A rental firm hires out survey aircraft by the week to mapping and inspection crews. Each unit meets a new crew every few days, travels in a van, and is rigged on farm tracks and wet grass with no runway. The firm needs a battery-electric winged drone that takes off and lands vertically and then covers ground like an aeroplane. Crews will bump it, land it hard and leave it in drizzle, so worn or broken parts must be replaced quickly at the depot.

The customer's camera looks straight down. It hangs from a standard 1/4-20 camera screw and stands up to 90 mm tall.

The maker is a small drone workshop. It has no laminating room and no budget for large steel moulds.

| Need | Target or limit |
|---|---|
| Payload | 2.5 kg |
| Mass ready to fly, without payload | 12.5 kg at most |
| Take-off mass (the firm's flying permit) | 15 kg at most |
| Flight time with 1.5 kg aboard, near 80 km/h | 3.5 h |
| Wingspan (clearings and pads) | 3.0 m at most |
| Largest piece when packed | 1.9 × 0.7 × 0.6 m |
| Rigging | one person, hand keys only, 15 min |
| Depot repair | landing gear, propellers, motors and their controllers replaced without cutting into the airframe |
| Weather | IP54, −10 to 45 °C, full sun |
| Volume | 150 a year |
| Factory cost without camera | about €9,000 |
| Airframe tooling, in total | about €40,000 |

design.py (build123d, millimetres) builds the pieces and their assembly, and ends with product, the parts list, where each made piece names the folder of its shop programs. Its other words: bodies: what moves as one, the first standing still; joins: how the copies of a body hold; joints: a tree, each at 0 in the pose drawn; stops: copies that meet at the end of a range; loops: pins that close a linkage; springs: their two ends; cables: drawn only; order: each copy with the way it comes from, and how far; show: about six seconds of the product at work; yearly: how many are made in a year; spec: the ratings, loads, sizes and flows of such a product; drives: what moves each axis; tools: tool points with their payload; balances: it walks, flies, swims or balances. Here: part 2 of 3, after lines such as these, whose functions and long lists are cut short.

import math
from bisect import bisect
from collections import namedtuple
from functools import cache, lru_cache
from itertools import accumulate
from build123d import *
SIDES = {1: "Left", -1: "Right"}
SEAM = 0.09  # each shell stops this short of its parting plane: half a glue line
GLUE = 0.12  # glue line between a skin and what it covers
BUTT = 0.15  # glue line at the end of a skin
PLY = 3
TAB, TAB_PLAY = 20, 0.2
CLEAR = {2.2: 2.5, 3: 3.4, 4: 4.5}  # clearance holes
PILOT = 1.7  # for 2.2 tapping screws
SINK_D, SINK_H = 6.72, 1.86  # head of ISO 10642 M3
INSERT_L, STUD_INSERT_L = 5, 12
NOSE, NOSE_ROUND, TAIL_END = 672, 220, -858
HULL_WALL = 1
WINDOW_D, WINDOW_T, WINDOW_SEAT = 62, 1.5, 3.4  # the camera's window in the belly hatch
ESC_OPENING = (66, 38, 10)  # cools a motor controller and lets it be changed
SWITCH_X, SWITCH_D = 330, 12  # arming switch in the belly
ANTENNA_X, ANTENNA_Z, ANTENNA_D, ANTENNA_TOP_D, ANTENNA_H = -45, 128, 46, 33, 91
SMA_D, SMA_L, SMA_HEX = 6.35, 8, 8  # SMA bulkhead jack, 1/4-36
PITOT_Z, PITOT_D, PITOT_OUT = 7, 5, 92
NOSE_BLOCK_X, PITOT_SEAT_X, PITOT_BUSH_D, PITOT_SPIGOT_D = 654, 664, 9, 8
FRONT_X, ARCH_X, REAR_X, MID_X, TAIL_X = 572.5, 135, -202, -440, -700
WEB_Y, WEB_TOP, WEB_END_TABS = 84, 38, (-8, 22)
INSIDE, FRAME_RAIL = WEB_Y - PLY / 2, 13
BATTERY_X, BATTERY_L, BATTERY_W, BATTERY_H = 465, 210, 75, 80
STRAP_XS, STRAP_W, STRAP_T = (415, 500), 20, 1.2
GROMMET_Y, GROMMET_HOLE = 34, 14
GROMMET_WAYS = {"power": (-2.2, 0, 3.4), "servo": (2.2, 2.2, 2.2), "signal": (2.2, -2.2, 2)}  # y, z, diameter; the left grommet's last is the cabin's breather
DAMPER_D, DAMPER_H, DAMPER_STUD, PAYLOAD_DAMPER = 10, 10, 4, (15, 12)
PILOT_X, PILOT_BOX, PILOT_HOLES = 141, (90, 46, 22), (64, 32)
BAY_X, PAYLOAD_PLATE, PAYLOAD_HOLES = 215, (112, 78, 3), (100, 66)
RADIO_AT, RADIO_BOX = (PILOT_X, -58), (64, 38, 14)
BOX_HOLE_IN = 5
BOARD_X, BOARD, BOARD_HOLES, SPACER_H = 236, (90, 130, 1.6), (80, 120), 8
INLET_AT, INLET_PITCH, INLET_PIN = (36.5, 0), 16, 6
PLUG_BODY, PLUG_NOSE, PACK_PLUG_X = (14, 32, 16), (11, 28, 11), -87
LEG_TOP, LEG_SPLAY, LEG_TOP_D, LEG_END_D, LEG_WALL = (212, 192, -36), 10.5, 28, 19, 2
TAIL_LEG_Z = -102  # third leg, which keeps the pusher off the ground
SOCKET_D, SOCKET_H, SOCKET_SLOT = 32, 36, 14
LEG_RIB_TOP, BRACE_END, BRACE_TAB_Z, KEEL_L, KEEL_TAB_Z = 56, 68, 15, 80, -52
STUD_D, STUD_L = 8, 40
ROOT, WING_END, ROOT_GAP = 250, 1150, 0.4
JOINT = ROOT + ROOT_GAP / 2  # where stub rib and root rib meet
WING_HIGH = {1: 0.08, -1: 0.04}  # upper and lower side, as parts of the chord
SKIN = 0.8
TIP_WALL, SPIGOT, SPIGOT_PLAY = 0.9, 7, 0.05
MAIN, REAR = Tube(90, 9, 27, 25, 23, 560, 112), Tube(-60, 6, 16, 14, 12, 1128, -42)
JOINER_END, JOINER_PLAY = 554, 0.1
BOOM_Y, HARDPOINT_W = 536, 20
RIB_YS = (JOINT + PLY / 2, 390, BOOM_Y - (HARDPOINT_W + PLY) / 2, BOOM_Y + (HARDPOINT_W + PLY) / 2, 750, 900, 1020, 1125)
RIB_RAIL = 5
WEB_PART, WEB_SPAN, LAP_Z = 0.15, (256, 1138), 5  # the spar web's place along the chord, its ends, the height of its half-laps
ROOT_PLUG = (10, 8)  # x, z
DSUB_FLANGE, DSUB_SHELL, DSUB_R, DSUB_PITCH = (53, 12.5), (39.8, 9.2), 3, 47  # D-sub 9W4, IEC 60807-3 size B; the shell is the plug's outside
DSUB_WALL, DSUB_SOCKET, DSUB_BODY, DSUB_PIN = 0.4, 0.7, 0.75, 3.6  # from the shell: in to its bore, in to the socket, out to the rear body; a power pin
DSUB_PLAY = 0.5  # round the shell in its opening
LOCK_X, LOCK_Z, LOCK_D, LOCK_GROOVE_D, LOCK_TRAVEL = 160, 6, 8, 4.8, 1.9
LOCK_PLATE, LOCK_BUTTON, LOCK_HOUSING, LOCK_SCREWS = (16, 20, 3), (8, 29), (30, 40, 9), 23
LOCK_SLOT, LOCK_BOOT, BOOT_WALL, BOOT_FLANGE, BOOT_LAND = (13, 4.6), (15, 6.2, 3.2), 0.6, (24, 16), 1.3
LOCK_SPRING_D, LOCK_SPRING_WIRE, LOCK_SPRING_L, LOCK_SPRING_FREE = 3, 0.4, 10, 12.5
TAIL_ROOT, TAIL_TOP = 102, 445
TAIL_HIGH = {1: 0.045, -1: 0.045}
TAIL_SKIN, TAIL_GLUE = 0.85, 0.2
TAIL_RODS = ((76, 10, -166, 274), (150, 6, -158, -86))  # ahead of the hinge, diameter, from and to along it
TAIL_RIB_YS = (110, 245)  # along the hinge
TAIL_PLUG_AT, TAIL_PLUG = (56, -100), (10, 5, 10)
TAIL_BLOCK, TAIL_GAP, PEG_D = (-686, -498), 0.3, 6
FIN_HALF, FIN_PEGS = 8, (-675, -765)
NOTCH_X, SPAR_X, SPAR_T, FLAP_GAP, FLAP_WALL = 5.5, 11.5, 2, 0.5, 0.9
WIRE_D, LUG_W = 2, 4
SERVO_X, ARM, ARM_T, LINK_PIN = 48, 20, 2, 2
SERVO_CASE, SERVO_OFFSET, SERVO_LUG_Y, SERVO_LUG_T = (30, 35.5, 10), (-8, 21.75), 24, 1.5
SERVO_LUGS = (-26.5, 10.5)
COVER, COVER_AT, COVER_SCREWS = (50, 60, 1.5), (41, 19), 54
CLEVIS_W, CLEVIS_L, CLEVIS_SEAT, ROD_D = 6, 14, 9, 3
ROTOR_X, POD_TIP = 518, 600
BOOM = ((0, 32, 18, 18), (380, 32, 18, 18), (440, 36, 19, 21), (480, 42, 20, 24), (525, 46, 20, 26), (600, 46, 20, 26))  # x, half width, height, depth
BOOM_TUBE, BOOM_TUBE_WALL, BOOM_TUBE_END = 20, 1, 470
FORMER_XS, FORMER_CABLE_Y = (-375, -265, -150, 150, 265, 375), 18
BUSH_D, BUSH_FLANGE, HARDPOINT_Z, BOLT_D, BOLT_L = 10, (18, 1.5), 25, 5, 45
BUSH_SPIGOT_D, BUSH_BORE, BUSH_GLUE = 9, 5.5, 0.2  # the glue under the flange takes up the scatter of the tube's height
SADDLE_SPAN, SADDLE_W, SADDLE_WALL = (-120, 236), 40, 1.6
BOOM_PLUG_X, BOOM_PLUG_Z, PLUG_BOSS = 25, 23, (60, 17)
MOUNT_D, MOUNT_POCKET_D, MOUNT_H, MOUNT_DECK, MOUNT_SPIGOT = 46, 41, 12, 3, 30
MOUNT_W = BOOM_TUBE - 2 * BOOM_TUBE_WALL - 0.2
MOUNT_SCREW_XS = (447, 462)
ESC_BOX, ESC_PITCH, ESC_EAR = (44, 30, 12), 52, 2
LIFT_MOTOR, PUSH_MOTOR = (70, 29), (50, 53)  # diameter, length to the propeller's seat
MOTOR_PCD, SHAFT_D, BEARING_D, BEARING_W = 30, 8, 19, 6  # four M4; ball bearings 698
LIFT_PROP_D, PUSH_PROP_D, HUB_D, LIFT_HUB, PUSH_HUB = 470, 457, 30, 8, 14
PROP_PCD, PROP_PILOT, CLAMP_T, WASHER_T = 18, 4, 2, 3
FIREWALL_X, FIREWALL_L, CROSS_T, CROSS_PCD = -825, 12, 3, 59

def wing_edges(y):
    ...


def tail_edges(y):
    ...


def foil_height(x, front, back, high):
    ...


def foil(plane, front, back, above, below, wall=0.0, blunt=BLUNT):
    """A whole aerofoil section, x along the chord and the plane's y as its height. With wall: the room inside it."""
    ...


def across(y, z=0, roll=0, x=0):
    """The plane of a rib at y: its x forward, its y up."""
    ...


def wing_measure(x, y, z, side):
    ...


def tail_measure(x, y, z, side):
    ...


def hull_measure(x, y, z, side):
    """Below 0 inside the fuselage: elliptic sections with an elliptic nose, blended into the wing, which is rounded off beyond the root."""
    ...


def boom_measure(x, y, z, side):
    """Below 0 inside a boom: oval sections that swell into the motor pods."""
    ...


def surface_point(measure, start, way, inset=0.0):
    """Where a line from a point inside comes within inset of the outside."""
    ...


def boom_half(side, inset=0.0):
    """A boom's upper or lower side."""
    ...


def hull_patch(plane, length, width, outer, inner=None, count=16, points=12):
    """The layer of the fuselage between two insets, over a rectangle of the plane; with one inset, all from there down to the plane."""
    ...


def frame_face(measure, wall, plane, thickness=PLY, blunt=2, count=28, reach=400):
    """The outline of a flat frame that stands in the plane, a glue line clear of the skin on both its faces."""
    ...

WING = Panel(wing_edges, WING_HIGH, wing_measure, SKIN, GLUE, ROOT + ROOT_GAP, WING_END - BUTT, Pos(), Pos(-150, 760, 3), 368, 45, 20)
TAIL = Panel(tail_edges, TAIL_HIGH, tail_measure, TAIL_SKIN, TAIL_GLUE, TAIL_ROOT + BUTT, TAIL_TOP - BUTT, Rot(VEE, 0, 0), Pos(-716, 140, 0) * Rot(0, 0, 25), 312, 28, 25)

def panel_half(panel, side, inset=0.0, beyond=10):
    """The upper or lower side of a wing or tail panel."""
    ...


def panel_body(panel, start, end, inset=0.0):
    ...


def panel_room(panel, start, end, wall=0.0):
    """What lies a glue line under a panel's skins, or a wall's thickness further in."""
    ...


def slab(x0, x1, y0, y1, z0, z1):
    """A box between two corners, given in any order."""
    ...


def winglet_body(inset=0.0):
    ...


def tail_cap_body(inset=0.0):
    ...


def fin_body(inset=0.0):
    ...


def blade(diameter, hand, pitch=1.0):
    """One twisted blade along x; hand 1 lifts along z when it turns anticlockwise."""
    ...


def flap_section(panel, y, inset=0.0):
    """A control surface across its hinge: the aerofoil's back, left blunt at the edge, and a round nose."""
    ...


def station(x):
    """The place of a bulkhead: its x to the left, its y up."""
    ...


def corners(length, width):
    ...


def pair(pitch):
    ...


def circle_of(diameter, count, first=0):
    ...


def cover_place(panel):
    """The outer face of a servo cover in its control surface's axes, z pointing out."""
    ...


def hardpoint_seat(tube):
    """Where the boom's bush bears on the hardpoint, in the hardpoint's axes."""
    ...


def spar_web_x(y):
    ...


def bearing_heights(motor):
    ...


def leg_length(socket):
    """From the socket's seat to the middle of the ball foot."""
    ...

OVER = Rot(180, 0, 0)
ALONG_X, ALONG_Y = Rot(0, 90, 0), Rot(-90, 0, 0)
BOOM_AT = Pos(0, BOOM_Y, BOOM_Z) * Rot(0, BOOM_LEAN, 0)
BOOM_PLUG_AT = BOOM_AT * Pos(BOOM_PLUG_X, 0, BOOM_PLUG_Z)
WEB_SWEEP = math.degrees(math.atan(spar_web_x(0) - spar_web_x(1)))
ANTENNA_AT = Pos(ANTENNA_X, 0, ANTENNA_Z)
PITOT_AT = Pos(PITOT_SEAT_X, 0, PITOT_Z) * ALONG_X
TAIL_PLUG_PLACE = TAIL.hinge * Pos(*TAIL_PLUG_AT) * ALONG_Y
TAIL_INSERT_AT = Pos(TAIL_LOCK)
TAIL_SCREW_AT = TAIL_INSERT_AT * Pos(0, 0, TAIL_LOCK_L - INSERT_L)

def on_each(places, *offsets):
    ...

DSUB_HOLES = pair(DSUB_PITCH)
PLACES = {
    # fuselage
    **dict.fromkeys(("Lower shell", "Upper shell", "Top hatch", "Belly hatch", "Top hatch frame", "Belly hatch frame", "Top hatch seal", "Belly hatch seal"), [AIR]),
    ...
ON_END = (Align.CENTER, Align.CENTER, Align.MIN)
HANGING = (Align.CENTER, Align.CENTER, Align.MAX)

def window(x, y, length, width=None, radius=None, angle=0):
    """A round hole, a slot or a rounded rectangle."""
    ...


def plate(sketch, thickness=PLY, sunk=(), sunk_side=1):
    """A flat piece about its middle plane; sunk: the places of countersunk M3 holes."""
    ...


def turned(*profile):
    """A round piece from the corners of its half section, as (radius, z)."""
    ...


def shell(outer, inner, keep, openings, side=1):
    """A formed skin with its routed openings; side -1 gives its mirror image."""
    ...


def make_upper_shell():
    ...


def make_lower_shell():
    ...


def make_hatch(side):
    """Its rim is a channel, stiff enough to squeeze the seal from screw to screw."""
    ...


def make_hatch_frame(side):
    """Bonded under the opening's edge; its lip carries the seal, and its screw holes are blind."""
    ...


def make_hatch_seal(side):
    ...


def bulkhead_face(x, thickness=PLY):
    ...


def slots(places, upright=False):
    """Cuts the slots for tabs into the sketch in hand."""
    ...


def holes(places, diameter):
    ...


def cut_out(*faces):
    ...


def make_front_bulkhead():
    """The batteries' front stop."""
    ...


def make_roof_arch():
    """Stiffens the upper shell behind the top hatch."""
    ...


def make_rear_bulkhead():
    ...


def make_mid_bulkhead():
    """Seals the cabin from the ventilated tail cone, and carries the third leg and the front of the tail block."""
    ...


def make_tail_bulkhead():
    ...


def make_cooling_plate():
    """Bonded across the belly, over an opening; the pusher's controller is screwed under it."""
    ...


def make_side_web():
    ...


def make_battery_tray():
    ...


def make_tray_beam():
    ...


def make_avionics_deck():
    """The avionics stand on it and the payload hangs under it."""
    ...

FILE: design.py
def make_payload_plate():
    """Hangs on four dampers; the slot takes a camera's 1/4-20 screw."""
    length, width, thickness = PAYLOAD_PLATE
    with BuildSketch() as outline:
        RectangleRounded(length, width, 6)
        holes(corners(*PAYLOAD_HOLES), CLEAR[3])
        cut_out(window(0, 0, 70, 6.6), *(window(0, s * 21, 76, 22, 8) for s in SIDES))
    return plate(outline.sketch, thickness)


def dsub_outline():
    return window(0, 0, *(size + 2 * DSUB_PLAY for size in DSUB_SHELL), DSUB_R)


def dsub_screws(at=Pos()):
    return on_each([at], *DSUB_HOLES)


def stub_rib_screws():
    return [*dsub_screws(Pos(*ROOT_PLUG)), *(Pos(LOCK_X, LOCK_Z) * at for at in pair(LOCK_SCREWS))]


def make_stub_rib(side):
    with BuildSketch() as outline:
        add(frame_face(wing_measure, HULL_WALL, across(JOINT - PLY / 2)))
        for tube in (MAIN, REAR):
            holes([(tube.x, tube.z)], tube.outer + TAB_PLAY)
        holes([(LOCK_X, LOCK_Z)], LOCK_D + 0.3)
        slots([(LEG_TOP[0], 0)], upright=True)
        cut_out(Pos(*ROOT_PLUG) * dsub_outline())
    return plate(outline.sketch, sunk=stub_rib_screws(), sunk_side=-side)


def make_leg_rib():
    """Leads a leg's load to both shells, the side web and the stub rib."""
    start, end = INSIDE + PLY, JOINT - PLY
    with BuildSketch() as outline:
        add(bulkhead_face(LEG_TOP[0]))
        with Locations((start, LEG_RIB_TOP)):
            Rectangle(end - start, 200, align=(Align.MIN, Align.MAX), mode=Mode.INTERSECT)
        with Locations((WEB_Y, 0), (JOINT - PLY / 2, 0)):
            Rectangle(PLY, TAB)
        with Locations((LEG_TOP[1], LEG_TOP[2] + SOCKET_H - SOCKET_SLOT)):
            Rectangle(SOCKET_D + TAB_PLAY, SOCKET_H, align=(Align.CENTER, Align.MAX), mode=Mode.SUBTRACT)
        slots([(LEG_TOP[1], BRACE_TAB_Z)], upright=True)
        cut_out(window(124, 7, 56, 80, 18))
    return plate(outline.sketch)


def make_leg_brace():
    """Holds a leg's socket fore and aft, against the main sleeve and both shells."""
    x, y, z = LEG_TOP
    with BuildSketch() as outline:
        add(frame_face(hull_measure, HULL_WALL - 0.1, across(y), count=48))  # its outer edges touch the sloping shells
        with Locations((BRACE_END, 0)):
            Rectangle(x - PLY / 2 - BRACE_END, 200, align=(Align.MIN, Align.CENTER), mode=Mode.INTERSECT)
        with Locations((x, BRACE_TAB_Z)):
            Rectangle(PLY, TAB)
        with Locations((x, z + SOCKET_H - SOCKET_SLOT)):
            Rectangle(SOCKET_D + TAB_PLAY, SOCKET_H, align=(Align.CENTER, Align.MAX), mode=Mode.SUBTRACT)
        holes([(MAIN.x, MAIN.z)], MAIN.outer + TAB_PLAY)
        cut_out(window(148, 7, 66, 50, 20))
    return plate(outline.sketch)


def make_keel():
    """Holds the third leg's socket fore and aft; x counts from the mid bulkhead."""
    top, toe = KEEL_TAB_Z + TAB / 2 + 2, surface_point(hull_measure, (MID_X + KEEL_L, 0, 0), (0, 0, -1), 8)[2]
    with BuildSketch() as outline:
        Polygon((PLY / 2, -150), (KEEL_L, -150), (KEEL_L, toe), (10, top), (PLY / 2, top), align=None)
        add(frame_face(hull_measure, HULL_WALL, across(0, x=MID_X), reach=150), mode=Mode.INTERSECT)
        with Locations((0, KEEL_TAB_Z)):
            Rectangle(PLY, TAB)
        with Locations((0, TAIL_LEG_Z + SOCKET_H - SOCKET_SLOT)):
            Rectangle(SOCKET_D + TAB_PLAY, SOCKET_H, align=(Align.CENTER, Align.MAX), mode=Mode.SUBTRACT)
    return plate(outline.sketch)


def make_firewall():
    """A cup bonded into the tail cone, with four inserts for the pusher."""
    def cone(wall, start, end):
        return Solid.make_loft([station(x) * frame_face(hull_measure, wall, Plane.YZ.offset(x), 0).outer_wire() for x in (start, (start + end) / 2, end)])

    with BuildPart() as part:
        add(cone(HULL_WALL, FIREWALL_X, FIREWALL_X + FIREWALL_L))
        add(cone(HULL_WALL + 2, FIREWALL_X + 3, FIREWALL_X + FIREWALL_L + 1), mode=Mode.SUBTRACT)
        with Locations([station(FIREWALL_X) * at for at in circle_of(CROSS_PCD, 4, 45)]):
            Cylinder(5, INSERT_L + 3, align=ON_END)
            Cylinder(2, INSERT_L + 3, align=ON_END, mode=Mode.SUBTRACT)
        with BuildSketch(Plane.YZ.offset(FIREWALL_X)):
            Circle(21)
            add([window(0, 38, 30, 20), window(0, -28, 22, 24, 6), *(window(s * 35, 0, 22, 12, angle=90) for s in SIDES)])
        extrude(amount=3, mode=Mode.SUBTRACT)
    return part.part


def make_motor_cross():
    """Carries the pusher; it passes through the open end of the tail cone."""
    with BuildSketch() as outline:
        Circle(22)
        for angle in (45, -45):
            SlotCenterToCenter(CROSS_PCD, 9, rotation=angle)
        fillet(outline.vertices().filter_by(lambda v: math.hypot(v.X, v.Y) < 23), 4)
        holes([(0, 0)], 14)
        holes(circle_of(MOTOR_PCD, 4), CLEAR[4])
        holes(circle_of(CROSS_PCD, 4, 45), CLEAR[3])
    return plate(outline.sketch, CROSS_T)


def make_nose_block():
    with BuildPart() as part:
        add(hull_patch(Plane((NOSE_BLOCK_X, 0, 4), x_dir=(0, 1, 0), z_dir=(1, 0, 0)), 32, 28, HULL_WALL + GLUE))
        with Locations(PITOT_AT):
            Cylinder(PITOT_BUSH_D / 2 + 0.1, 20, align=ON_END, mode=Mode.SUBTRACT)
            Cylinder(PITOT_SPIGOT_D / 2 + 0.1, 20, align=HANGING, mode=Mode.SUBTRACT)
    return part.part


def pitot_bush_profile():
    spigot, seat = PITOT_SEAT_X - NOSE_BLOCK_X, NOSE - PITOT_SEAT_X
    return [(PITOT_SPIGOT_D / 2 - 0.4, -spigot), (PITOT_SPIGOT_D / 2, 0.4 - spigot), (PITOT_SPIGOT_D / 2, 0), (PITOT_BUSH_D / 2, 0), (PITOT_BUSH_D / 2, seat + 4), (PITOT_D / 2 + 0.9, seat + 20)]


def make_pitot_bush():
    outside = pitot_bush_profile()
    return turned(*outside, *((PITOT_D / 2 + 0.05, z) for _, z in (outside[-1], outside[0])))


def make_antenna_base():
    with BuildPart() as part:
        Cylinder(ANTENNA_D / 2 + 3, 12, align=HANGING)
        fillet(part.edges().sort_by(Axis.Z)[-1], 2)
        add(ANTENNA_AT.inverse() * hull_patch(Plane((ANTENNA_X, 0, 0)), 70, 70, -GLUE), mode=Mode.SUBTRACT)
        Cylinder(3.25, 12, align=HANGING, mode=Mode.SUBTRACT)  # SMA, 1/4-36
        with BuildSketch(Plane.XY.offset(-1.5)):
            RegularPolygon(SMA_HEX / 2 + 0.1, 6, major_radius=False)
        extrude(amount=-10, mode=Mode.SUBTRACT)
    return part.part


def make_fin():
    with BuildPart() as part:
        add(fin_body())
        add(fin_body(TIP_WALL).cut(*(slab(x - 1, x + 1, -20, 20, -110, 0) for x in FIN_PEGS)), mode=Mode.SUBTRACT)
        add(hull_patch(Plane((-725, 0, 0), x_dir=(1, 0, 0), z_dir=(0, 0, -1)), 290, 24, -GLUE, count=48), mode=Mode.SUBTRACT)
        with Locations([(x, 0, surface_point(hull_measure, (x, 0, 0), (0, 0, -1))[2] + 4) for x in FIN_PEGS]):
            Cylinder(PEG_D / 2, 14, align=HANGING)
    return part.part


# ---------------------------------------------------------------- legs
def make_leg_socket(splay):
    """Stands through the belly and straddles a rib; its seat is square to the leg."""
    with BuildPart() as part:
        with Locations((0, 0, SOCKET_H)):
            Cylinder(SOCKET_D / 2, SOCKET_H + 10, align=HANGING)
            with Locations(Rot(0, 0, 45), Rot(0, 0, -45)) if splay else Locations(Rot(0, 0, 0), Rot(0, 0, 90)):
                Box(SOCKET_D + 2, PLY + TAB_PLAY, SOCKET_SLOT, align=HANGING, mode=Mode.SUBTRACT)
            with Locations(circle_of(22.5, 4, 0 if splay else 45)):
                Cylinder(3, SOCKET_H - 8, align=HANGING, mode=Mode.SUBTRACT)
        split(bisect_by=Plane(Rot(0, -splay, 0)))
        with Locations(Rot(0, -splay, 0)):
            Cylinder(STUD_D / 2 + 0.5, STUD_INSERT_L + 4, align=ON_END, mode=Mode.SUBTRACT)
    return part.part


def make_leg(socket):
    length, top, end, seat = leg_length(socket), LEG_TOP_D / 2, LEG_END_D / 2, STUD_L - STUD_INSERT_L
    stud = STUD_D / 2 + 0.1
    return turned((stud, 0), (top - 0.5, 0), (top, -0.5), (end, -length), (end - LEG_WALL, -length), (end - LEG_WALL, 12 - length), (top - LEG_WALL - 1, -seat - 6), (2, -seat - 2), (2, -seat), (stud, -seat))


def make_foot():
    with BuildPart() as part:
        Sphere(LEG_END_D / 2, arc_size2=0, align=HANGING)
        Cylinder(LEG_END_D / 2 - LEG_WALL - 0.05, 10, align=ON_END)
    return part.part


# ---------------------------------------------------------------- wing lock: z runs along the pin into the fuselage, y points up
def lock_pin_profile():
    collar, groove_start, groove_end = -2 * PLY, -0.5, LOCK_PLATE[2] + 0.7  # the groove takes up the scatter of two plies
    radius, groove = LOCK_D / 2, LOCK_GROOVE_D / 2
    return [(8, collar - 2), (8, collar), (radius, collar), (radius, groove_start), (groove, groove_start), (groove, groove_end), (radius, groove_end), (radius, 5), (groove - 0.6, 12)]


def make_lock_pin():
    outside = lock_pin_profile()
    return turned(*outside, (0, outside[-1][1]), (0, outside[0][1]))


def make_lock_plate():
    """Its spring holds the top of the hole in the pin's groove; the tongue is the release button."""
    width, high, thickness = LOCK_PLATE
    with BuildSketch() as outline:
        RectangleRounded(width, high, 2)
        Rectangle(*LOCK_BUTTON, align=(Align.CENTER, Align.MAX))
        fillet(outline.vertices().group_by(Axis.Y)[0], 2)
        holes([(0, -LOCK_TRAVEL)], LOCK_D + 0.8)
    return plate(outline.sketch, thickness)


def lock_channel():
    width, high, _ = LOCK_PLATE
    end = high / 2 + LOCK_SPRING_L
    with BuildSketch() as channel:
        add([window(0, LOCK_TRAVEL / 2, width + 0.3, high + LOCK_TRAVEL, 1.6), window(0, -high / 2 - 2, LOCK_BUTTON[0] + 0.4, 12, 1.6), window(0, end - 1.7, 8, 3.4)])
        with Locations((0, end - 1)):
            Rectangle(LOCK_SPRING_D + 0.4, end, align=(Align.CENTER, Align.MAX))
    return channel.sketch


def lock_housing_outline():
    return window(0, 5, *LOCK_HOUSING[:2], 4)


def make_lock_housing():
    with BuildPart() as part:
        extrude(lock_housing_outline(), amount=LOCK_HOUSING[2])
        extrude(lock_channel(), amount=LOCK_PLATE[2] + 0.2, mode=Mode.SUBTRACT)
        Hole(LOCK_D / 2 + 0.1)
        with Locations(pair(LOCK_SCREWS)):
            Hole(1.5)
    return part.part


def make_lock_boot():
    """Seals the slot; its thin wall folds as the button is pressed through it."""
    with BuildPart() as part:
        extrude(window(0, 0, *LOCK_BOOT[:2]), amount=LOCK_BOOT[2])
        fillet(part.edges().group_by(Axis.Z)[-1], 1.5)
        offset(amount=-BOOT_WALL, openings=part.faces().sort_by(Axis.Z)[0])
        with BuildSketch():
            add(window(0, (BOOT_FLANGE[1] - LOCK_BOOT[1]) / 2 - BOOT_LAND, *BOOT_FLANGE, 3))
            cut_out(window(0, 0, *LOCK_BOOT[:2]))
        extrude(amount=BOOT_WALL)
    return part.part


def make_lock_spring():
    return make_tube(LOCK_SPRING_D, LOCK_SPRING_D - 2 * LOCK_SPRING_WIRE, LOCK_SPRING_L)


# ---------------------------------------------------------------- wing and tail panels
def panel_openings(panel, face):
    """In the upper (1) or lower (-1) skin of the left panel."""
    def on_plan(x, y, *sizes):
        at = (panel.hinge * Pos(x, y)).position
        return window(at.X, at.Y, *sizes, angle=panel.hinge.orientation.Z)

    openings = [("notch for the control surface", on_plan(NOTCH_X - 50, panel.length / 2, 100, panel.length + 2 * FLAP_GAP, 2.2))]
    if face < 0:
        cover = cover_place(panel).position
        openings.append(("servo cover", on_plan(cover.X, cover.Y, COVER[0] + 1, COVER[1] + 1, 3)))
    if face < 0 and panel is WING:
        openings.append(("boom plug", window(BOOM_PLUG_AT.position.X, BOOM_Y, PLUG_BOSS[0] + 1.5, PLUG_BOSS[1] + 1, 3)))
        openings += [("boom bush", window((BOOM_AT * Pos(tube.bolt, 0, 20)).position.X, BOOM_Y, BUSH_D + 1)) for tube in (MAIN, REAR)]
    return openings


def make_panel_skin(panel, face, side):
    keep = slab(-1000, 1000, panel.start, panel.end, face * SEAM, face * 100)
    return shell(panel_half(panel, face), panel_half(panel, face, panel.skin, 15), keep, panel_openings(panel, face), side)


def lightening(y, front, back):
    """A slot in a wing rib that leaves a rail above and below it."""
    top, bottom = (min(foil_height(x, *wing_edges(y), WING_HIGH[side]) for x in (front - 4, back + 4)) - RIB_RAIL for side in (1, -1))
    return window((front + back) / 2, (top - bottom) / 2, front - back, top + bottom, min(top + bottom, front - back) / 2 - 0.5)


def rib_face(y):
    web = spar_web_x(y)
    with BuildSketch() as outline:
        add(frame_face(wing_measure, SKIN, across(y)))
        for tube in (MAIN, REAR):
            if y < tube.end:
                holes([(tube.x, tube.z)], tube.outer + TAB_PLAY)
        if y > WING.hinge.position.Y:
            with Locations((WING.hinge.position.X + SPAR_X + SPAR_T + 0.1, 0)):
                Rectangle(400, 100, align=(Align.MIN, Align.CENTER), mode=Mode.INTERSECT)
        if y > WEB_SPAN[0]:
            with Locations((web, LAP_Z)):
                Rectangle(lap_width(), 60, align=(Align.CENTER, Align.MIN), mode=Mode.SUBTRACT)
    return outline.sketch


def lap_width():
    return round(PLY * (1 + math.sin(math.radians(WEB_SWEEP))) / math.cos(math.radians(WEB_SWEEP)) + TAB_PLAY, 1)


def make_root_rib(side):
    with BuildSketch() as outline:
        add(rib_face(RIB_YS[0]))
        holes([(LOCK_X, LOCK_Z)], LOCK_D + 0.2)
        cut_out(Pos(*ROOT_PLUG) * dsub_outline(), lightening(RIB_YS[0], 240, 180), lightening(RIB_YS[0], 296, 262), lightening(RIB_YS[0], -78, -130))
    return plate(outline.sketch, sunk=dsub_screws(Pos(*ROOT_PLUG)), sunk_side=side)


def make_wing_rib(number):
    """The ribs after the root rib, counted from 1."""
    y = RIB_YS[number]
    web = spar_web_x(y)
    bays = [(MAIN.x - 24, REAR.x + 28), (web - 10, MAIN.x + 24)] if y < MAIN.end else [(web - 10, REAR.x + 16)]
    with BuildSketch() as outline:
        add(rib_face(y))
        cut_out(*(lightening(y, front, back) for front, back in bays if front - back > 30), lightening(y, REAR.x - 18, REAR.x - 56))
    return plate(outline.sketch)


def make_spar_web():
    """Runs along a straight line of the wing's surface and half-laps the ribs."""
    stretch = 1 / math.cos(math.radians(WEB_SWEEP))

    def edge(y, side):
        return (y - WEB_SPAN[0]) * stretch, surface_point(wing_measure, (spar_web_x(y) + PLY / 2 * stretch, y, 0), (0, 0, side), SKIN + GLUE)[2]

    with BuildSketch() as outline:
        Polygon(edge(WEB_SPAN[0], -1), edge(WEB_SPAN[1], -1), edge(WEB_SPAN[1], 1), edge(WEB_SPAN[0], 1), align=None)
        with Locations([((y - WEB_SPAN[0]) * stretch, LAP_Z) for y in RIB_YS[1:]]):
            Rectangle(lap_width(), 60, align=(Align.CENTER, Align.MAX), mode=Mode.SUBTRACT)
        for start, end in zip(RIB_YS, RIB_YS[1:]):
            count = round((end - start) / 68)
            for y in (start + (end - start) * (k + 0.5) / count for k in range(count)):
                (u, top), (_, bottom) = edge(y, 1), edge(y, -1)
                cut_out(window(u, (top + bottom) / 2, round((end - start) / count) - 20, round((top - bottom) / 2)))
    return plate(outline.sketch)


def make_joiner_stop(tube):
    with BuildSketch() as outline:
        Circle(tube.inner / 2 - 0.1)
        holes([(0, 0)], 5)
    return plate(outline.sketch)


def hardpoint_outline(tube):
    (x, seat), ring = hardpoint_seat(tube), tube.outer / 2 + 3
    with BuildSketch() as outline:
        Polygon((x + 6, seat), (x + 6, seat + 13), (ring / 2, ring), (-ring, ring), (-ring, seat), align=None)
        fillet(outline.vertices().filter_by(lambda v: v.X < 0), ring - 1)
        fillet(outline.vertices().filter_by(lambda v: v.X > 0 and v.Y > seat + 1), 4)
    return outline.sketch


def make_hardpoint(tube):
    """Bonded round a spar tube between the two boom ribs; it takes one of the boom's screws."""
    with BuildPart() as part:
        extrude(hardpoint_outline(tube), amount=HARDPOINT_W / 2, both=True)
        Hole(tube.outer / 2 + 0.1)
        with Locations(Pos(*hardpoint_seat(tube)) * Rot(90, 0, 0)):
            Hole(BOLT_D / 2)
    return part.part


def make_socket_plate():
    with BuildSketch() as outline:
        Rectangle(PLUG_BOSS[0], HARDPOINT_W)
        cut_out(dsub_outline())
    return plate(outline.sketch, sunk=dsub_screws(), sunk_side=-1)


def panel_tip(panel, body, y, side=1):
    """A hollow tip with a spigot that is bonded between the skins."""
    front, back = panel.edges(y)
    spigot, core = (slab(back + 0.2 * (front - back) + wall, front - 5 - wall, y - SPIGOT - wall, y + 2 * wall, -50, 50) for wall in (0, 1.5))
    with BuildPart() as part:
        add(body())
        add(body(TIP_WALL).cut(slab(back, front, y - 1, y + 2, -50, 50)), mode=Mode.SUBTRACT)
        add(panel_room(panel, y - 20, y + 20, SPIGOT_PLAY) & spigot)
        add(panel_room(panel, y - 20, y + 20, 1.2) & core, mode=Mode.SUBTRACT)
        if side < 0:
            mirror(about=Plane.XZ, mode=Mode.REPLACE)
    return part.part


def make_winglet(side):
    return panel_tip(WING, winglet_body, WING_END, side)


def make_tail_cap():
    return panel_tip(TAIL, tail_cap_body, TAIL_TOP)


def make_tail_rib(number):
    """Square to the hinge, about the tail's tube."""
    x, diameter, *_ = TAIL_RODS[0]
    with BuildSketch() as outline:
        add(frame_face(tail_measure, TAIL_SKIN + TAIL_GLUE - GLUE, Plane(TAIL.hinge * across(TAIL_RIB_YS[number - 1], x=x).location)))
        with Locations((SPAR_X + SPAR_T + 0.1 - x, 0)):
            Rectangle(400, 100, align=(Align.MIN, Align.CENTER), mode=Mode.INTERSECT)
        holes([(0, 0)], diameter + TAB_PLAY)
        cut_out(window(-30, 0, 34, 6))
    return plate(outline.sketch)


def tail_cone(inset):
    """The tail cone under a panel's root, in the panel's axes."""
    return TAIL.place.inverse() * hull_patch(Plane(TAIL.place * across(0, x=-630).location * OVER), 420, 56, inset, count=48)


def tail_rod(rod, grow, start, end):
    x, diameter, *_ = rod
    return TAIL.hinge * Solid.make_cylinder(diameter / 2 + grow, end - start, Plane((x, start, 0), z_dir=(0, 1, 0)))


def tail_plug_room(grow, start, end):
    width, high, _ = TAIL_PLUG
    return TAIL_PLUG_PLACE * slab(-width / 2 - grow, width / 2 + grow, -high / 2 - grow, high / 2 + grow, start, end)


def make_tail_root(side):
    """The dark wedge between a tail panel and the cone; it holds the panel's rods and plug."""
    front, back = tail_edges(TAIL_ROOT)
    spigot, core = (slab(back + 80 + wall, front - 12 - wall, TAIL_ROOT, TAIL_ROOT + SPIGOT + wall, -50, 50) for wall in (0, 1.5))
    outer, inner = (Solid.make_loft([foil(across(y), *tail_edges(y), TAIL_HIGH[1], TAIL_HIGH[-1], wall) for y in ends], ruled=True) for wall, ends in ((0, (55, TAIL_ROOT)), (1.2, (50, TAIL_ROOT - 2))))
    screw = TAIL.place.inverse() * TAIL_SCREW_AT
    bosses = [*(tail_rod(rod, 2, -200, -40) for rod in TAIL_RODS), tail_plug_room(2, 0, 60), screw * Solid.make_cylinder(5, 60, Plane.XY.offset(-45))]
    with BuildPart() as part:
        add(outer)
        add(inner.cut(*bosses), mode=Mode.SUBTRACT)
        add(panel_room(TAIL, 80, 130, SPIGOT_PLAY) & spigot)
        add((panel_room(TAIL, 80, 130, 1.2) & core).cut(*bosses[:2]), mode=Mode.SUBTRACT)
        add(tail_cone(-TAIL_GAP), mode=Mode.SUBTRACT)
        add([*(tail_rod(rod, 0.1, -200, 0) for rod in TAIL_RODS), tail_plug_room(0.1, 0, 2 * TAIL_PLUG[2]), tail_plug_room(-0.5, 0, 60)], mode=Mode.SUBTRACT)
        with Locations(screw):
            Cylinder(3, 30, align=ON_END, mode=Mode.SUBTRACT)
            Cylinder(CLEAR[3] / 2, 40, align=HANGING, mode=Mode.SUBTRACT)
        if side < 0:
            mirror(about=Plane.XZ, mode=Mode.REPLACE)
    return part.part

def make_tail_block():
    """A V inside the cone, pegged between two bulkheads, with sockets for both panels' rods and plugs."""
    start, end = TAIL_BLOCK
    screw = TAIL.place.inverse() * TAIL_INSERT_AT
    with BuildPart() as arm:
        with BuildSketch():
            with Locations((start, 0)):
                Rectangle(end - start, 110, align=(Align.MIN, Align.MIN))
            cut_out(window(-650, 32, 48, 36, 12), window(-542, 36, 40, 44, 12))
        extrude(amount=1, both=True)
        add([*(tail_rod(rod, 2, rod[2] - 2, -60) for rod in TAIL_RODS), tail_plug_room(2, -TAIL_PLUG[2] - 2, 0), screw * Solid.make_cylinder(5, 40, Plane.XY.offset(-INSERT_L - 2))])
        add(slab(start, end, 30, 120, -10, 10).cut(tail_cone(HULL_WALL + 2.5)))
        add(tail_cone(HULL_WALL + GLUE), mode=Mode.INTERSECT)
        add([*(tail_rod(rod, 0.15, rod[2] - 0.5, 0) for rod in TAIL_RODS), tail_plug_room(0.1, -TAIL_PLUG[2], 0), tail_plug_room(0.4, 0, 40), tail_plug_room(-0.5, -30, 0)], mode=Mode.SUBTRACT)
        with Locations(screw):
            Cylinder(2, 2 * (INSERT_L + 2), mode=Mode.SUBTRACT)
            Cylinder(2.5, 40, align=ON_END, mode=Mode.SUBTRACT)
    with BuildPart() as part:
        add(TAIL.place * arm.part)
        mirror(about=Plane.XZ)
        with Locations(station(TAIL_X + PLY / 2)):
            Cylinder(4.5, MID_X - TAIL_X - PLY, align=ON_END)
        with Locations(station(TAIL_X - PLY / 2)):
            Cylinder(PEG_D / 2, MID_X - TAIL_X + PLY, align=ON_END)
    return part.part


# ---------------------------------------------------------------- control surfaces
def make_flap(panel, side):
    """An aileron or ruddervator: hollow, with a solid knuckle at each hinge and its horn."""
    middle = panel.length / 2
    with BuildPart() as part:
        add(Solid.make_loft([flap_section(panel, y) for y in (0, panel.length)], ruled=True))
        for bay in ((4, panel.link - 2), (panel.link + 2, middle - 6), (middle + 6, panel.length - 4)):
            add(Solid.make_loft([flap_section(panel, y, FLAP_WALL) for y in bay], ruled=True), mode=Mode.SUBTRACT)
        with BuildSketch(across(panel.link)):
            Polygon((-18, -3), (-3, -ARM - 1), (3, 1.5 - ARM), (-1, -11), (-1, -3), align=None)
            with Locations((0, -ARM)):
                Circle(3.5)
                Circle(LINK_PIN / 2 + 0.1, mode=Mode.SUBTRACT)
        extrude(amount=ARM_T / 2, both=True)
        with Locations((-4.2, middle)):
            Box(30, LUG_W + 2 * FLAP_GAP, 40, align=(Align.MIN, Align.CENTER, Align.CENTER), mode=Mode.SUBTRACT)
        with BuildSketch(across(-1)):
            Circle(WIRE_D / 2 + 0.15)
            with Locations((-10, 0)):
                Circle(2)  # lets the powder out
        extrude(amount=-panel.length - 2, mode=Mode.SUBTRACT)
        if side < 0:
            mirror(about=Plane.XZ, mode=Mode.REPLACE)
    return part.part


def make_hinge_spar(panel, side):
    """Closes the notch in the skins, and carries the hinge wire, the servo and its cover."""
    ends, cover = (-FLAP_GAP - SPAR_T, panel.length + FLAP_GAP + SPAR_T), cover_place(panel)
    servo, bay = Pos(SERVO_X, panel.link), (COVER_AT[0] - 0.75, panel.link + COVER_AT[1] + 0.25, 46.5, 46.5)
    with BuildPart() as part:
        add(slab(SPAR_X, SPAR_X + SPAR_T, *ends, -30, 30))
        add([slab(-32, SPAR_X, y, y + way * SPAR_T, -30, 30) for y, way in zip(ends, (1, -1))])
        extrude(window(*bay[:2], bay[2] + 2.4, bay[3] + 2.4, 2.2), amount=30, both=True)
        with Locations(cover * Pos(0, 0, -COVER[2] - 2)):
            Box(COVER[0] + 7, COVER[1] + 7, 10, align=ON_END)
            with Locations(Pos(0, COVER_SCREWS / 2), Pos(0, -COVER_SCREWS / 2)):
                Cylinder(3, 30, align=HANGING)
        extrude(window(*bay, 1), amount=31, both=True, mode=Mode.SUBTRACT)
        for lug, way in zip(SERVO_LUGS, (-1, 1)):
            add(servo * slab(lug - way * 3.2, lug + way * 5.5, SERVO_LUG_Y - 3.5, SERVO_LUG_Y + 3.5, SERVO_LUG_T / 2, 30))
        add(panel.hinge.inverse() * panel_room(panel, panel.start - 20, panel.end + 20), mode=Mode.INTERSECT)
        with BuildSketch(across(panel.length / 2)):
            Circle(3.2)
            Rectangle(SPAR_X + 1, 5, align=(Align.MIN, Align.CENTER))
        extrude(amount=LUG_W / 2, both=True)
        with Locations(cover * Pos(0, 0, -COVER[2])):
            Box(COVER[0] + 1, COVER[1] + 1, 5, align=ON_END, mode=Mode.SUBTRACT)
            with Locations(Pos(0, COVER_SCREWS / 2), Pos(0, -COVER_SCREWS / 2)):
                Cylinder(PILOT / 2, 7, align=HANGING, mode=Mode.SUBTRACT)
        with Locations([servo * Pos(lug, SERVO_LUG_Y) for lug in SERVO_LUGS]):
            Cylinder(PILOT / 2, 30, align=ON_END, mode=Mode.SUBTRACT)
        with Locations(Pos(0, ends[0] - 1) * ALONG_Y):
            Cylinder(WIRE_D / 2 + 0.1, panel.length + 10, align=ON_END, mode=Mode.SUBTRACT)
        with Locations(servo * Pos(11, -4, 1) * ALONG_Y):
            Cylinder(2, 10, mode=Mode.SUBTRACT)  # servo lead
        if side < 0:
            mirror(about=Plane.XZ, mode=Mode.REPLACE)
    return part.part


def make_hinge_wire(panel):
    with BuildPart() as part:
        Cylinder(WIRE_D / 2, panel.length + 2 * (FLAP_GAP + SPAR_T))
    return part.part


def make_servo_cover():
    with BuildSketch() as outline:
        RectangleRounded(*COVER[:2], 3)
        holes([(0, s * COVER_SCREWS / 2) for s in SIDES], CLEAR[2.2])
        cut_out(window(SERVO_X - COVER_AT[0], COVER_AT[1], 23, ARM_T + 2))
    return plate(outline.sketch, COVER[2])


def make_servo_case():
    """The output's axis is y; the arm swings in the plane y = 0."""
    with BuildPart() as part:
        with Locations(SERVO_OFFSET):
            Box(*SERVO_CASE)
        fillet(part.edges().filter_by(Axis.Y), 1)
        with BuildSketch():
            add(window(SERVO_OFFSET[0], SERVO_LUG_Y, SERVO_LUGS[1] - SERVO_LUGS[0] + 6, 6))
            holes([(lug, SERVO_LUG_Y) for lug in SERVO_LUGS], CLEAR[2.2])
        extrude(amount=SERVO_LUG_T / 2, both=True)
        with Locations(ALONG_Y):
            Cylinder(3.03, 10, align=ON_END, mode=Mode.SUBTRACT)
    return part.part


def make_servo_output():
    """The 25-tooth output shaft with its arm."""
    with BuildPart() as part:
        with BuildSketch(Plane.XZ):
            Circle(4)
            Polygon((-3.5, 0), (-2.8, -ARM), (2.8, -ARM), (3.5, 0), align=None)
            with Locations((0, -ARM)):
                Circle(2.8)
                Circle(LINK_PIN / 2 + 0.03, mode=Mode.SUBTRACT)
        extrude(amount=ARM_T / 2, both=True)
        with Locations(ALONG_Y):
            Cylinder(4, 3.9, align=ON_END)
            Cylinder(3, 9.9, align=ON_END)
    return part.part


def make_clevis():
    with BuildPart() as part:
        with BuildSketch(Plane.XZ):
            Circle(2.5)
            Rectangle(CLEVIS_L, 5, align=(Align.MIN, Align.CENTER))
            Circle(LINK_PIN / 2, mode=Mode.SUBTRACT)
        extrude(amount=CLEVIS_W / 2, both=True)
        Box(2 * (CLEVIS_SEAT - 2), ARM_T + 0.4, 6, mode=Mode.SUBTRACT)
        with Locations(Pos(CLEVIS_SEAT, 0) * ALONG_X):
            Cylinder(ROD_D / 2 + 0.05, CLEVIS_L, align=ON_END, mode=Mode.SUBTRACT)
    return part.part


# ---------------------------------------------------------------- booms
def boom_openings(face):
    openings = [("boom screw", window(tube.bolt, 0, BUSH_D + 1)) for tube in (MAIN, REAR)]
    if face > 0:
        return [*openings, ("boom plug", window(BOOM_PLUG_X, 0, DSUB_FLANGE[0] + 3, 16, 3)), *(("motor", window(end * ROTOR_X, 0, LIFT_MOTOR[0] + 4)) for end in (1, -1))]
    return [*openings, *(("motor controller", window(end * ROTOR_X, 0, *ESC_OPENING)) for end in (1, -1))]


def make_boom_shell(face):
    return shell(boom_half(face), boom_half(face, SKIN), slab(-700, 700, -60, 60, face * SEAM, face * 60), boom_openings(face))


def make_boom_tube():
    with BuildPart() as part:
        with BuildSketch(Plane.YZ):
            RectangleRounded(BOOM_TUBE, BOOM_TUBE, 0.5)
            Rectangle(BOOM_TUBE - 2 * BOOM_TUBE_WALL, BOOM_TUBE - 2 * BOOM_TUBE_WALL, mode=Mode.SUBTRACT)
        extrude(amount=BOOM_TUBE_END, both=True)
        with Locations([(tube.bolt, 0) for tube in (MAIN, REAR)]):
            Hole(BUSH_BORE / 2)
            Cylinder((BUSH_SPIGOT_D + BUSH_GLUE) / 2, BOOM_TUBE, align=ON_END, mode=Mode.SUBTRACT)
        with Locations([(end * x, 0) for x in MOUNT_SCREW_XS for end in (1, -1)]):
            Cylinder(CLEAR[4] / 2, BOOM_TUBE, align=HANGING, mode=Mode.SUBTRACT)
    return part.part


def make_boom_former():
    with BuildSketch() as outline:
        add(frame_face(boom_measure, SKIN, Plane.YZ))
        Rectangle(BOOM_TUBE + TAB_PLAY, BOOM_TUBE + TAB_PLAY, mode=Mode.SUBTRACT)
        cut_out(*(window(s * (FORMER_CABLE_Y + 1), 0, 12, 15, 5) for s in SIDES))
    return plate(outline.sketch)


def boom_bush_profile():
    spigot, flange, shank = BUSH_SPIGOT_D / 2, BUSH_FLANGE[0] / 2, BUSH_D / 2
    foot, seat = BOOM_TUBE_WALL - BOOM_TUBE / 2, BOOM_TUBE / 2 + BUSH_GLUE
    neck = seat + BUSH_FLANGE[1]
    return [(spigot - 0.3, foot), (spigot, foot + 0.3), (spigot, seat), (flange, seat), (flange, neck), (shank, neck), (shank, HARDPOINT_Z - 0.5), (shank - 0.5, HARDPOINT_Z)]


def make_boom_bush():
    """The screw clamps the tube's floor against its foot, and the rotors' lift bears on its flange; z counts from the tube's axis."""
    outside = boom_bush_profile()
    return turned(*outside, *((BUSH_BORE / 2, z) for _, z in (outside[-1], outside[0])))


def make_saddle(side):
    """Fills the gap between boom and wing, and holds the boom's plug."""
    start, end = SADDLE_SPAN
    _, half, high, _ = BOOM[0]
    deck = BOOM_PLUG_Z - 0.2
    with BuildPart() as part:
        with BuildSketch():
            add(window((start + end) / 2, 0, end - start, SADDLE_W))
            cut_out(window((start + end) / 2, 0, end - start - 2 * SADDLE_WALL, SADDLE_W - 2 * SADDLE_WALL))
            with Locations([(x, 0) for x in (MAIN.bolt, REAR.bolt, BOOM_PLUG_X - 28, BOOM_PLUG_X + 28, 175)]):
                Rectangle(3, SADDLE_W - 1)
            with Locations([(tube.bolt, 0) for tube in (MAIN, REAR)]):
                Circle(BUSH_D / 2 + 3)
        extrude(amount=39)
        add(BOOM_AT.inverse() * panel_body(WING, BOOM_Y - 50, BOOM_Y + 50, -BUTT), mode=Mode.SUBTRACT)
        extrude(window(BOOM_PLUG_X, 0, *PLUG_BOSS, 3), amount=deck)
        with BuildSketch(Plane.YZ):
            Ellipse(half + GLUE, high + GLUE)
        extrude(amount=300, both=True, mode=Mode.SUBTRACT)
        extrude(window(BOOM_PLUG_X, 0, DSUB_FLANGE[0] + 0.6, DSUB_FLANGE[1] + 0.6, 1), amount=deck - PLY, mode=Mode.SUBTRACT)
        extrude(Pos(BOOM_PLUG_X, 0) * dsub_outline(), amount=40, mode=Mode.SUBTRACT)
        with Locations(dsub_screws(Pos(BOOM_PLUG_X, 0, deck))):
            CounterSinkHole(CLEAR[3] / 2, SINK_D / 2, counter_sink_angle=90)
        with Locations([(tube.bolt, 0) for tube in (MAIN, REAR)]):
            Hole(BUSH_D / 2 + 0.1)
        if side < 0:
            mirror(about=Plane.XZ, mode=Mode.REPLACE)
    return part.part


def mount_outline():
    """A disc under the motor, with a nose for the controller's screw and a neck that narrows to the spigot."""
    neck, nose, radius = BOOM_TUBE_END - ROTOR_X, ESC_PITCH / 2 + 9, MOUNT_D / 2
    ahead, behind = math.acos(radius / nose), math.atan2(MOUNT_W / 2, neck + 3) - math.acos(radius / math.hypot(neck + 3, MOUNT_W / 2))
    first, last = ((radius * math.cos(turn), radius * math.sin(turn)) for turn in (ahead, behind))
    with BuildSketch() as outline:
        with BuildLine():
            Line((nose, 0), first)
            RadiusArc(first, last, -radius)
            Polyline(last, (neck + 3, MOUNT_W / 2), (neck - MOUNT_SPIGOT + 1, MOUNT_W / 2), (neck - MOUNT_SPIGOT, MOUNT_W / 2 - 1), (neck - MOUNT_SPIGOT, 0))
            mirror(about=Plane.XZ)
        make_face()
        fillet(outline.vertices().filter_by(lambda v: abs(v.X - neck - 3) < 0.01), 15)
        fillet(outline.vertices().sort_by(Axis.X)[-1], 6)
    return outline.sketch


def mount_pockets():
    return [window(0, 0, MOUNT_POCKET_D), window(-37, 0, 14)]


def make_motor_mount():
    """Its top is the motor's seat, its spigot goes into the boom's tube, and its underside cools the controller."""
    with BuildPart() as part:
        extrude(mount_outline(), amount=-MOUNT_W)
        with Locations((BOOM_TUBE_END - ROTOR_X, 0, -MOUNT_H)):
            Box(100, 60, MOUNT_W, align=(Align.MIN, Align.CENTER, Align.MAX), mode=Mode.SUBTRACT)
        extrude([Pos(0, 0, -MOUNT_DECK) * face for face in mount_pockets()], amount=-MOUNT_W, mode=Mode.SUBTRACT)
        Hole(6)
        for places, diameter in ((circle_of(MOTOR_PCD, 4, 45), CLEAR[4]), (pair(ESC_PITCH), 3), ([(x - ROTOR_X, 0) for x in MOUNT_SCREW_XS], 4)):
            with Locations(places):
                Hole(diameter / 2)
    return part.part


def make_prop_clamp():
    with BuildSketch() as outline:
        Circle(HUB_D / 2 - 1)
        holes(pair(PROP_PCD), CLEAR[3])
        holes([(0, 0)], PROP_PILOT)
    return plate(outline.sketch, CLAMP_T)


def make_prop_washer():
    with BuildSketch() as outline:
        Circle(HUB_D / 2 - 1)
        holes([(0, 0)], SHAFT_D + 0.2)
    return plate(outline.sketch, WASHER_T)


def make_power_board():
    length, width, thickness = BOARD
    with BuildPart() as part:
        with BuildSketch():
            RectangleRounded(length, width, 4)
            holes(corners(*BOARD_HOLES), 3.2)
            holes([Pos(*INLET_AT) * Rot(0, 0, 90) * at for at in pair(INLET_PITCH)], INLET_PIN + 0.3)
        extrude(amount=thickness)
    return part.part


# ---------------------------------------------------------------- bought: motors and propellers
def make_stator(motor):
    """Base, bearing tube and the wound core."""
    diameter, length = motor
    with BuildPart() as part:
        Cylinder(diameter / 2 - 1, 3, align=ON_END)
        Cylinder(MOTOR_PCD / 2 + 5, 6, align=ON_END)
        Cylinder(BEARING_D / 2 + 2, length - 8, align=ON_END)
        with BuildSketch(Plane.XY.offset(8)):
            Circle(diameter / 2 - 4)
            with PolarLocations(diameter / 2 - 7, 24 if diameter > 60 else 12):
                Rectangle(10, 1.5, mode=Mode.SUBTRACT)
        extrude(amount=length - 16)
        Hole(BEARING_D / 2 - 1.5)
        Cylinder(BEARING_D / 2, 2 + BEARING_W, align=ON_END, mode=Mode.SUBTRACT)
        with Locations((0, 0, bearing_heights(motor)[1])):
            Cylinder(BEARING_D / 2, 10, align=ON_END, mode=Mode.SUBTRACT)
        with Locations(circle_of(MOTOR_PCD, 4, 45)):
            Cylinder(2, 6, align=ON_END, mode=Mode.SUBTRACT)
    return part.part


def make_rotor(motor):
    """The bell with its magnets, shaft and propeller seat; the seat is at z = 0."""
    diameter, length = motor
    with BuildPart() as part:
        with Locations((0, 0, -3)):
            Cylinder(diameter / 2, length - 7, align=HANGING)
        chamfer(part.edges().sort_by(Axis.Z)[-1], 1.5)
        with Locations((0, 0, -6)):
            Cylinder(diameter / 2 - 3.5, length, align=HANGING, mode=Mode.SUBTRACT)
        with PolarLocations((diameter - 7 + HUB_D) / 4, 6, 30):
            Hole((diameter - 7 - HUB_D) / 4 - 1.5)
        Cylinder(HUB_D / 2, 6, align=HANGING)
        Cylinder(5.5, 8, align=HANGING)
        Cylinder(SHAFT_D / 2 - 0.02, length - 1, align=HANGING)
        with Locations((0, 0, 1 - length)):
            Cylinder(5.5, 0.95, align=ON_END)
        if motor == LIFT_MOTOR:
            Cylinder(PROP_PILOT / 2, 5, align=ON_END)
            with Locations(pair(PROP_PCD)):
                Cylinder(1.5, 6, align=HANGING, mode=Mode.SUBTRACT)
        else:
            Cylinder(SHAFT_D / 2, PUSH_HUB + WASHER_T + 12, align=ON_END)
    return part.part


def make_bearing():
    return make_tube(BEARING_D, SHAFT_D, BEARING_W)


def make_propeller(diameter, hub, hand, pitch=1.0):
    """Stands on its seat; hand 1 pulls along z when it turns anticlockwise."""
    with BuildPart() as part:
        Cylinder(HUB_D / 2, hub, align=ON_END)
        with Locations([Pos(0, 0, hub / 2) * Rot(0, 0, turn) for turn in (0, 180)]):
            add(blade(diameter, hand, pitch))
        Hole((PROP_PILOT if hub == LIFT_HUB else SHAFT_D) / 2 + 0.03)
        if hub == LIFT_HUB:
            with Locations(pair(PROP_PCD)):
                Hole(1.6)
    return part.part


def make_esc():
    """Stands on the face that it is cooled through."""
    length, width, high = ESC_BOX
    with BuildPart() as part:
        with BuildSketch():
            RectangleRounded(length, width, 3)
        extrude(amount=high)
        with Locations((0, 0, high)), GridLocations(0, 4, 1, 6):
            Box(length, 2, 3, align=HANGING, mode=Mode.SUBTRACT)
        with BuildSketch():
            SlotCenterToCenter(ESC_PITCH, 8)
            holes(pair(ESC_PITCH), CLEAR[3])
        extrude(amount=ESC_EAR)
    return part.part


# ---------------------------------------------------------------- bought: electrics
def make_box(size, tapped=()):
    """A unit in a case; tapped: the M3 holes in its base."""
    with BuildPart() as part:
        with BuildSketch():
            RectangleRounded(*size[:2], 3)
        extrude(amount=size[2])
        chamfer(part.edges().group_by(Axis.Z)[-1], 1)
        if tapped:
            with Locations(tapped):
                Cylinder(1.5, 6, align=ON_END, mode=Mode.SUBTRACT)
    return part.part


def box_holes(size):
    return pair(size[0] - 2 * BOX_HOLE_IN)


def make_autopilot():
    with BuildPart() as part:
        add(make_box(PILOT_BOX, corners(*PILOT_HOLES)))
        with Locations((0, 0, PILOT_BOX[2])):
            Box(38, 38, 12, align=ON_END)  # heated, damped inertial units
    return part.part


def make_radio():
    with BuildPart() as part:
        add(make_box(RADIO_BOX, box_holes(RADIO_BOX)))
        with Locations((-RADIO_BOX[0] / 2 + 8, 10, RADIO_BOX[2])):
            Cone(4, 3, 55, align=ON_END)  # whip antenna
    return part.part


def make_battery():
    with BuildPart() as part:
        Box(BATTERY_L, BATTERY_W, BATTERY_H, align=ON_END)
        fillet(part.edges(), 4)
        with Locations((PACK_PLUG_X, 0, BATTERY_H)):
            Box(*PLUG_NOSE, align=HANGING, mode=Mode.SUBTRACT)
    return part.part


def make_strap():
    """Hook-and-loop, round both batteries and the tray."""
    width, high = 2 * BATTERY_W + 1, BATTERY_H + PLY
    with BuildPart() as part:
        with BuildSketch(Plane.YZ):
            RectangleRounded(width + 2 * STRAP_T, high + 2 * STRAP_T, STRAP_T + 0.1)
            Rectangle(width, high, mode=Mode.SUBTRACT)
        extrude(amount=STRAP_W / 2, both=True)
    return part.part


def make_battery_inlet():
    with BuildPart() as part:
        Box(*PLUG_BODY, align=ON_END)
        chamfer(part.edges().filter_by(Axis.Z).group_by(Axis.Y)[0], 1.5)
        with Locations((0, 0, PLUG_BODY[2])):
            Box(*PLUG_NOSE, align=HANGING, mode=Mode.SUBTRACT)
        with Locations([Rot(0, 0, 90) * at for at in pair(INLET_PITCH)]):
            Cylinder(INLET_PIN / 2, 4, align=HANGING)
    return part.part


def make_battery_plug():
    length, width, deep = PLUG_NOSE
    with BuildPart() as part:
        Box(*PLUG_BODY, align=ON_END)
        chamfer(part.edges().filter_by(Axis.Z).group_by(Axis.Y)[0], 1.5)
        Box(length + 0.05, width + 0.05, deep - 0.5, align=HANGING)
    return part.part


def dsub_shell(grow=0.0):
    """The D of a plug's shell, grown by so much."""
    with BuildSketch() as shape:
        Trapezoid(*(size - 2 * DSUB_R for size in DSUB_SHELL), 80)
        offset(amount=DSUB_R + grow)
    return shape.face()


def make_dsub(plug):
    """D-sub 9W4: four 40 A contacts and five for signals. The flange's front is z = 0."""
    with BuildPart() as part:
        with BuildSketch():
            RectangleRounded(*DSUB_FLANGE, 1)
        extrude(amount=-1)
        extrude(dsub_shell(DSUB_BODY), amount=5, dir=(0, 0, -1))
        with BuildSketch():
            add(dsub_shell(0 if plug else -DSUB_SOCKET))
            if plug:
                cut_out(dsub_shell(-DSUB_WALL))
        extrude(amount=5.8)
        with Locations([(x, 0) for x in (-14, -7, 7, 14)]):
            Cylinder(2.3, 8, align=HANGING)
            if plug:
                Cylinder(DSUB_PIN / 2, 5, align=ON_END)
            else:
                Cylinder(DSUB_PIN / 2 + 0.05, 6, align=ON_END, mode=Mode.SUBTRACT)
        with Locations(dsub_screws()):
            Cylinder(2.75, 5, align=HANGING)
            Hole(1.5)
    return part.part


def make_tail_connector(plug):
    """Three-pole servo connector; the two meet at z = 0."""
    width, high, length = TAIL_PLUG
    with BuildPart() as part:
        Box(width, high, 2 * length if plug else length, align=ON_END if plug else HANGING)
        Box(width - 2, high - 2, 5 if plug else 5.2, align=HANGING, mode=Mode.ADD if plug else Mode.SUBTRACT)
    return part.part


def make_grommet():
    """Grips and seals each cable in a hole of its own."""
    neck, half = GROMMET_HOLE / 2, PLY / 2
    with BuildPart() as part:
        add(turned((0, -half - 2), (neck - 0.3, -half - 2), (neck + 0.6, -half), (neck, -half), (neck, half), (neck + 2.5, half), (neck + 2, half + 1.5), (0, half + 1.5)))
        for y, z, diameter in GROMMET_WAYS.values():
            with Locations((y, z)):
                Hole(diameter / 2)
    return part.part


def make_switch():
    return turned((0, 3), (4, 3), (4, 1.5), (7, 1.5), (8, 0), (SWITCH_D / 2, 0), (SWITCH_D / 2, -14), (3, -14), (3, -18), (0, -18))


def make_antenna():
    with BuildPart() as part:
        Cone(ANTENNA_D / 2, ANTENNA_TOP_D / 2, ANTENNA_H, align=ON_END)
        fillet(part.edges().sort_by(Axis.Z)[-1], 7)
        Cylinder(SMA_D / 2, SMA_L + 1, align=ON_END, mode=Mode.SUBTRACT)
    return part.part


def make_antenna_jack():
    with BuildPart() as part:
        with BuildSketch(Plane.XY.offset(-1.5)):
            RegularPolygon(SMA_HEX / 2, 6, major_radius=False)
        extrude(amount=-2)
        with Locations((0, 0, -2)):
            Cylinder(SMA_D / 2, SMA_L + 2, align=ON_END)
            Cylinder(2.5, 12, align=HANGING)
    return part.part


def make_pitot_tube():
    tip = NOSE + PITOT_OUT - PITOT_SEAT_X
    with BuildPart() as part:
        add(turned((0.7, -28), (1.5, -28), (1.5, -20), (PITOT_D / 2, -20), (PITOT_D / 2, tip - 14), (1.1, tip), (0.7, tip)))
        with Locations(Pos(0, 0, tip - 30) * ALONG_X):
            Hole(0.4)  # static ports
    return part.part


# ---------------------------------------------------------------- bought: tubes and fasteners
def make_tube(outer, inner, length):
    with BuildPart() as part:
        Cylinder(outer / 2, length, align=ON_END)
        if inner:
            Hole(inner / 2)
    return part.part


def make_tail_rod(rod):
    _, diameter, start, end = rod
    return make_tube(diameter, diameter - 2, end - start)


def make_insert(diameter, length):
    return turned((diameter / 2, 0), (diameter / 2 + 0.5, 0), (diameter / 2 + 0.5, -length), (diameter / 2, -length))


def make_stud():
    return turned((0, 0), (STUD_D / 2, 0), (STUD_D / 2, 0.6 - STUD_L), (STUD_D / 2 - 0.6, -STUD_L), (0, -STUD_L))


def make_damper():
    """A rubber bobbin with an M3 hole in its base and an M3 stud on its top."""
    return turned((1.5, 0), (DAMPER_D / 2, 0), (DAMPER_D / 2, DAMPER_H), (1.5, DAMPER_H), (1.5, DAMPER_H + DAMPER_STUD), (0, DAMPER_H + DAMPER_STUD), (0, 4), (1.5, 4))


def make_payload_damper():
    """A rubber bobbin with an M3 hole in each end."""
    diameter, high = PAYLOAD_DAMPER
    return turned((1.5, 0), (diameter / 2, 0), (diameter / 2, high), (1.5, high), (1.5, high - 4), (0, high - 4), (0, 4), (1.5, 4))


def make_nut(diameter, flats, high, collar=0.0):
    with BuildPart() as part:
        with BuildSketch():
            RegularPolygon(flats / 2, 6, major_radius=False)
        extrude(amount=high)
        if collar:
            Cylinder(0.47 * flats, collar, align=ON_END)
        Hole(diameter / 2)
    return part.part


def make_screw(diameter, length, *head):
    """head: the corners of the head's half section, from the shank up."""
    top = head[-1][1]
    with BuildPart() as part:
        add(turned((0, -length), (0.4 * diameter, -length), (diameter / 2, 0.1 * diameter - length), *head, (0, top)))
        with BuildSketch(Plane.XY.offset(top)):
            RegularPolygon(0.33 * diameter, 6, major_radius=False)
        extrude(amount=-0.4 * diameter, mode=Mode.SUBTRACT)
    return part.part


def make_cap_screw(diameter, length):
    radius = {3: 5.5, 4: 7, 5: 8.5}[diameter] / 2
    return make_screw(diameter, length, (diameter / 2, 0), (radius, 0), (radius, 0.9 * diameter), (0.9 * radius, diameter))


def make_button_screw(diameter, length):
    radius, high = 0.95 * diameter, 0.55 * diameter
    return make_screw(diameter, length, (diameter / 2, 0), (radius, 0), (radius, 0.15 * high), (0.85 * radius, 0.55 * high), (0.45 * radius, high))


def make_sunk_screw(length):
    return make_screw(3, length, (1.5, -SINK_H), (SINK_D / 2, 0))


def make_tapping_screw():
    return make_screw(2.2, 6.5, (1.1, 0), (2.1, 0), (2.1, 1), (1.4, 1.8))


# ================================================================ assembly
def placed(name, piece):
    return [at * piece for at in PLACES[name]]


if __name__ == "__main__":
    sunk_screw, button_screw, tapping_screw, insert = make_sunk_screw(8), make_button_screw(3, 6), make_tapping_screw(), make_insert(3, INSERT_L)
    plug, socket, bearing = make_dsub(True), make_dsub(False), make_bearing()
    assembly = Compound(children=[
        *placed("Lower shell", make_lower_shell()),  # Lower shell
        *placed("Upper shell", make_upper_shell()),  # Upper shell
        *placed("Top hatch", make_hatch(1)),  # Top hatch
        *placed("Belly hatch", make_hatch(-1)),  # Belly hatch
        *placed("Top hatch frame", make_hatch_frame(1)),  # Top hatch frame
        *placed("Belly hatch frame", make_hatch_frame(-1)),  # Belly hatch frame
        *placed("Top hatch seal", make_hatch_seal(1)),  # Top hatch seal
        *placed("Belly hatch seal", make_hatch_seal(-1)),  # Belly hatch seal
        *placed("Hatch screw", sunk_screw),  # Hatch screw
        *placed("Hatch insert", insert),  # Hatch insert
        *placed("Front bulkhead", make_front_bulkhead()),  # Front bulkhead
        *placed("Rear bulkhead", make_rear_bulkhead()),  # Rear bulkhead
        *placed("Mid bulkhead", make_mid_bulkhead()),  # Mid bulkhead
        *placed("Tail bulkhead", make_tail_bulkhead()),  # Tail bulkhead
        *placed("Roof arch", make_roof_arch()),  # Roof arch
        *placed("Cooling plate", make_cooling_plate()),  # Cooling plate
        *placed("Window", make_tube(WINDOW_D, 0, WINDOW_T)),  # Window
        *placed("Grommet", make_grommet()),  # Grommet
        *placed("Side web", make_side_web()),  # Side web
        *placed("Battery tray", make_battery_tray()),  # Battery tray
        *placed("Tray beam", make_tray_beam()),  # Tray beam
        *placed("Avionics deck", make_avionics_deck()),  # Avionics deck
        *placed("Leg brace", make_leg_brace()),  # Leg brace
        *placed("Keel", make_keel()),  # Keel
        *placed("Leg rib", make_leg_rib()),  # Leg rib
        *placed("Left stub rib", make_stub_rib(1)),  # Left stub rib
        *placed("Right stub rib", make_stub_rib(-1)),  # Right stub rib
        *placed("Main centre sleeve", make_tube(MAIN.outer, MAIN.inner, 2 * ROOT)),  # Main centre sleeve
        *placed("Rear centre sleeve", make_tube(REAR.outer, REAR.inner, 2 * ROOT)),  # Rear centre sleeve
        *placed("Main joiner", make_tube(MAIN.inner - JOINER_PLAY, MAIN.core, 2 * JOINER_END)),  # Main joiner
        *placed("Rear joiner", make_tube(REAR.inner - JOINER_PLAY, REAR.core, 2 * JOINER_END)),  # Rear joiner
        *placed("Firewall", make_firewall()),  # Firewall
        *placed("Firewall insert", insert),  # Firewall insert
        *placed("Nose block", make_nose_block()),  # Nose block
        *placed("Tail block", make_tail_block()),  # Tail block
        *placed("Fin", make_fin()),  # Fin
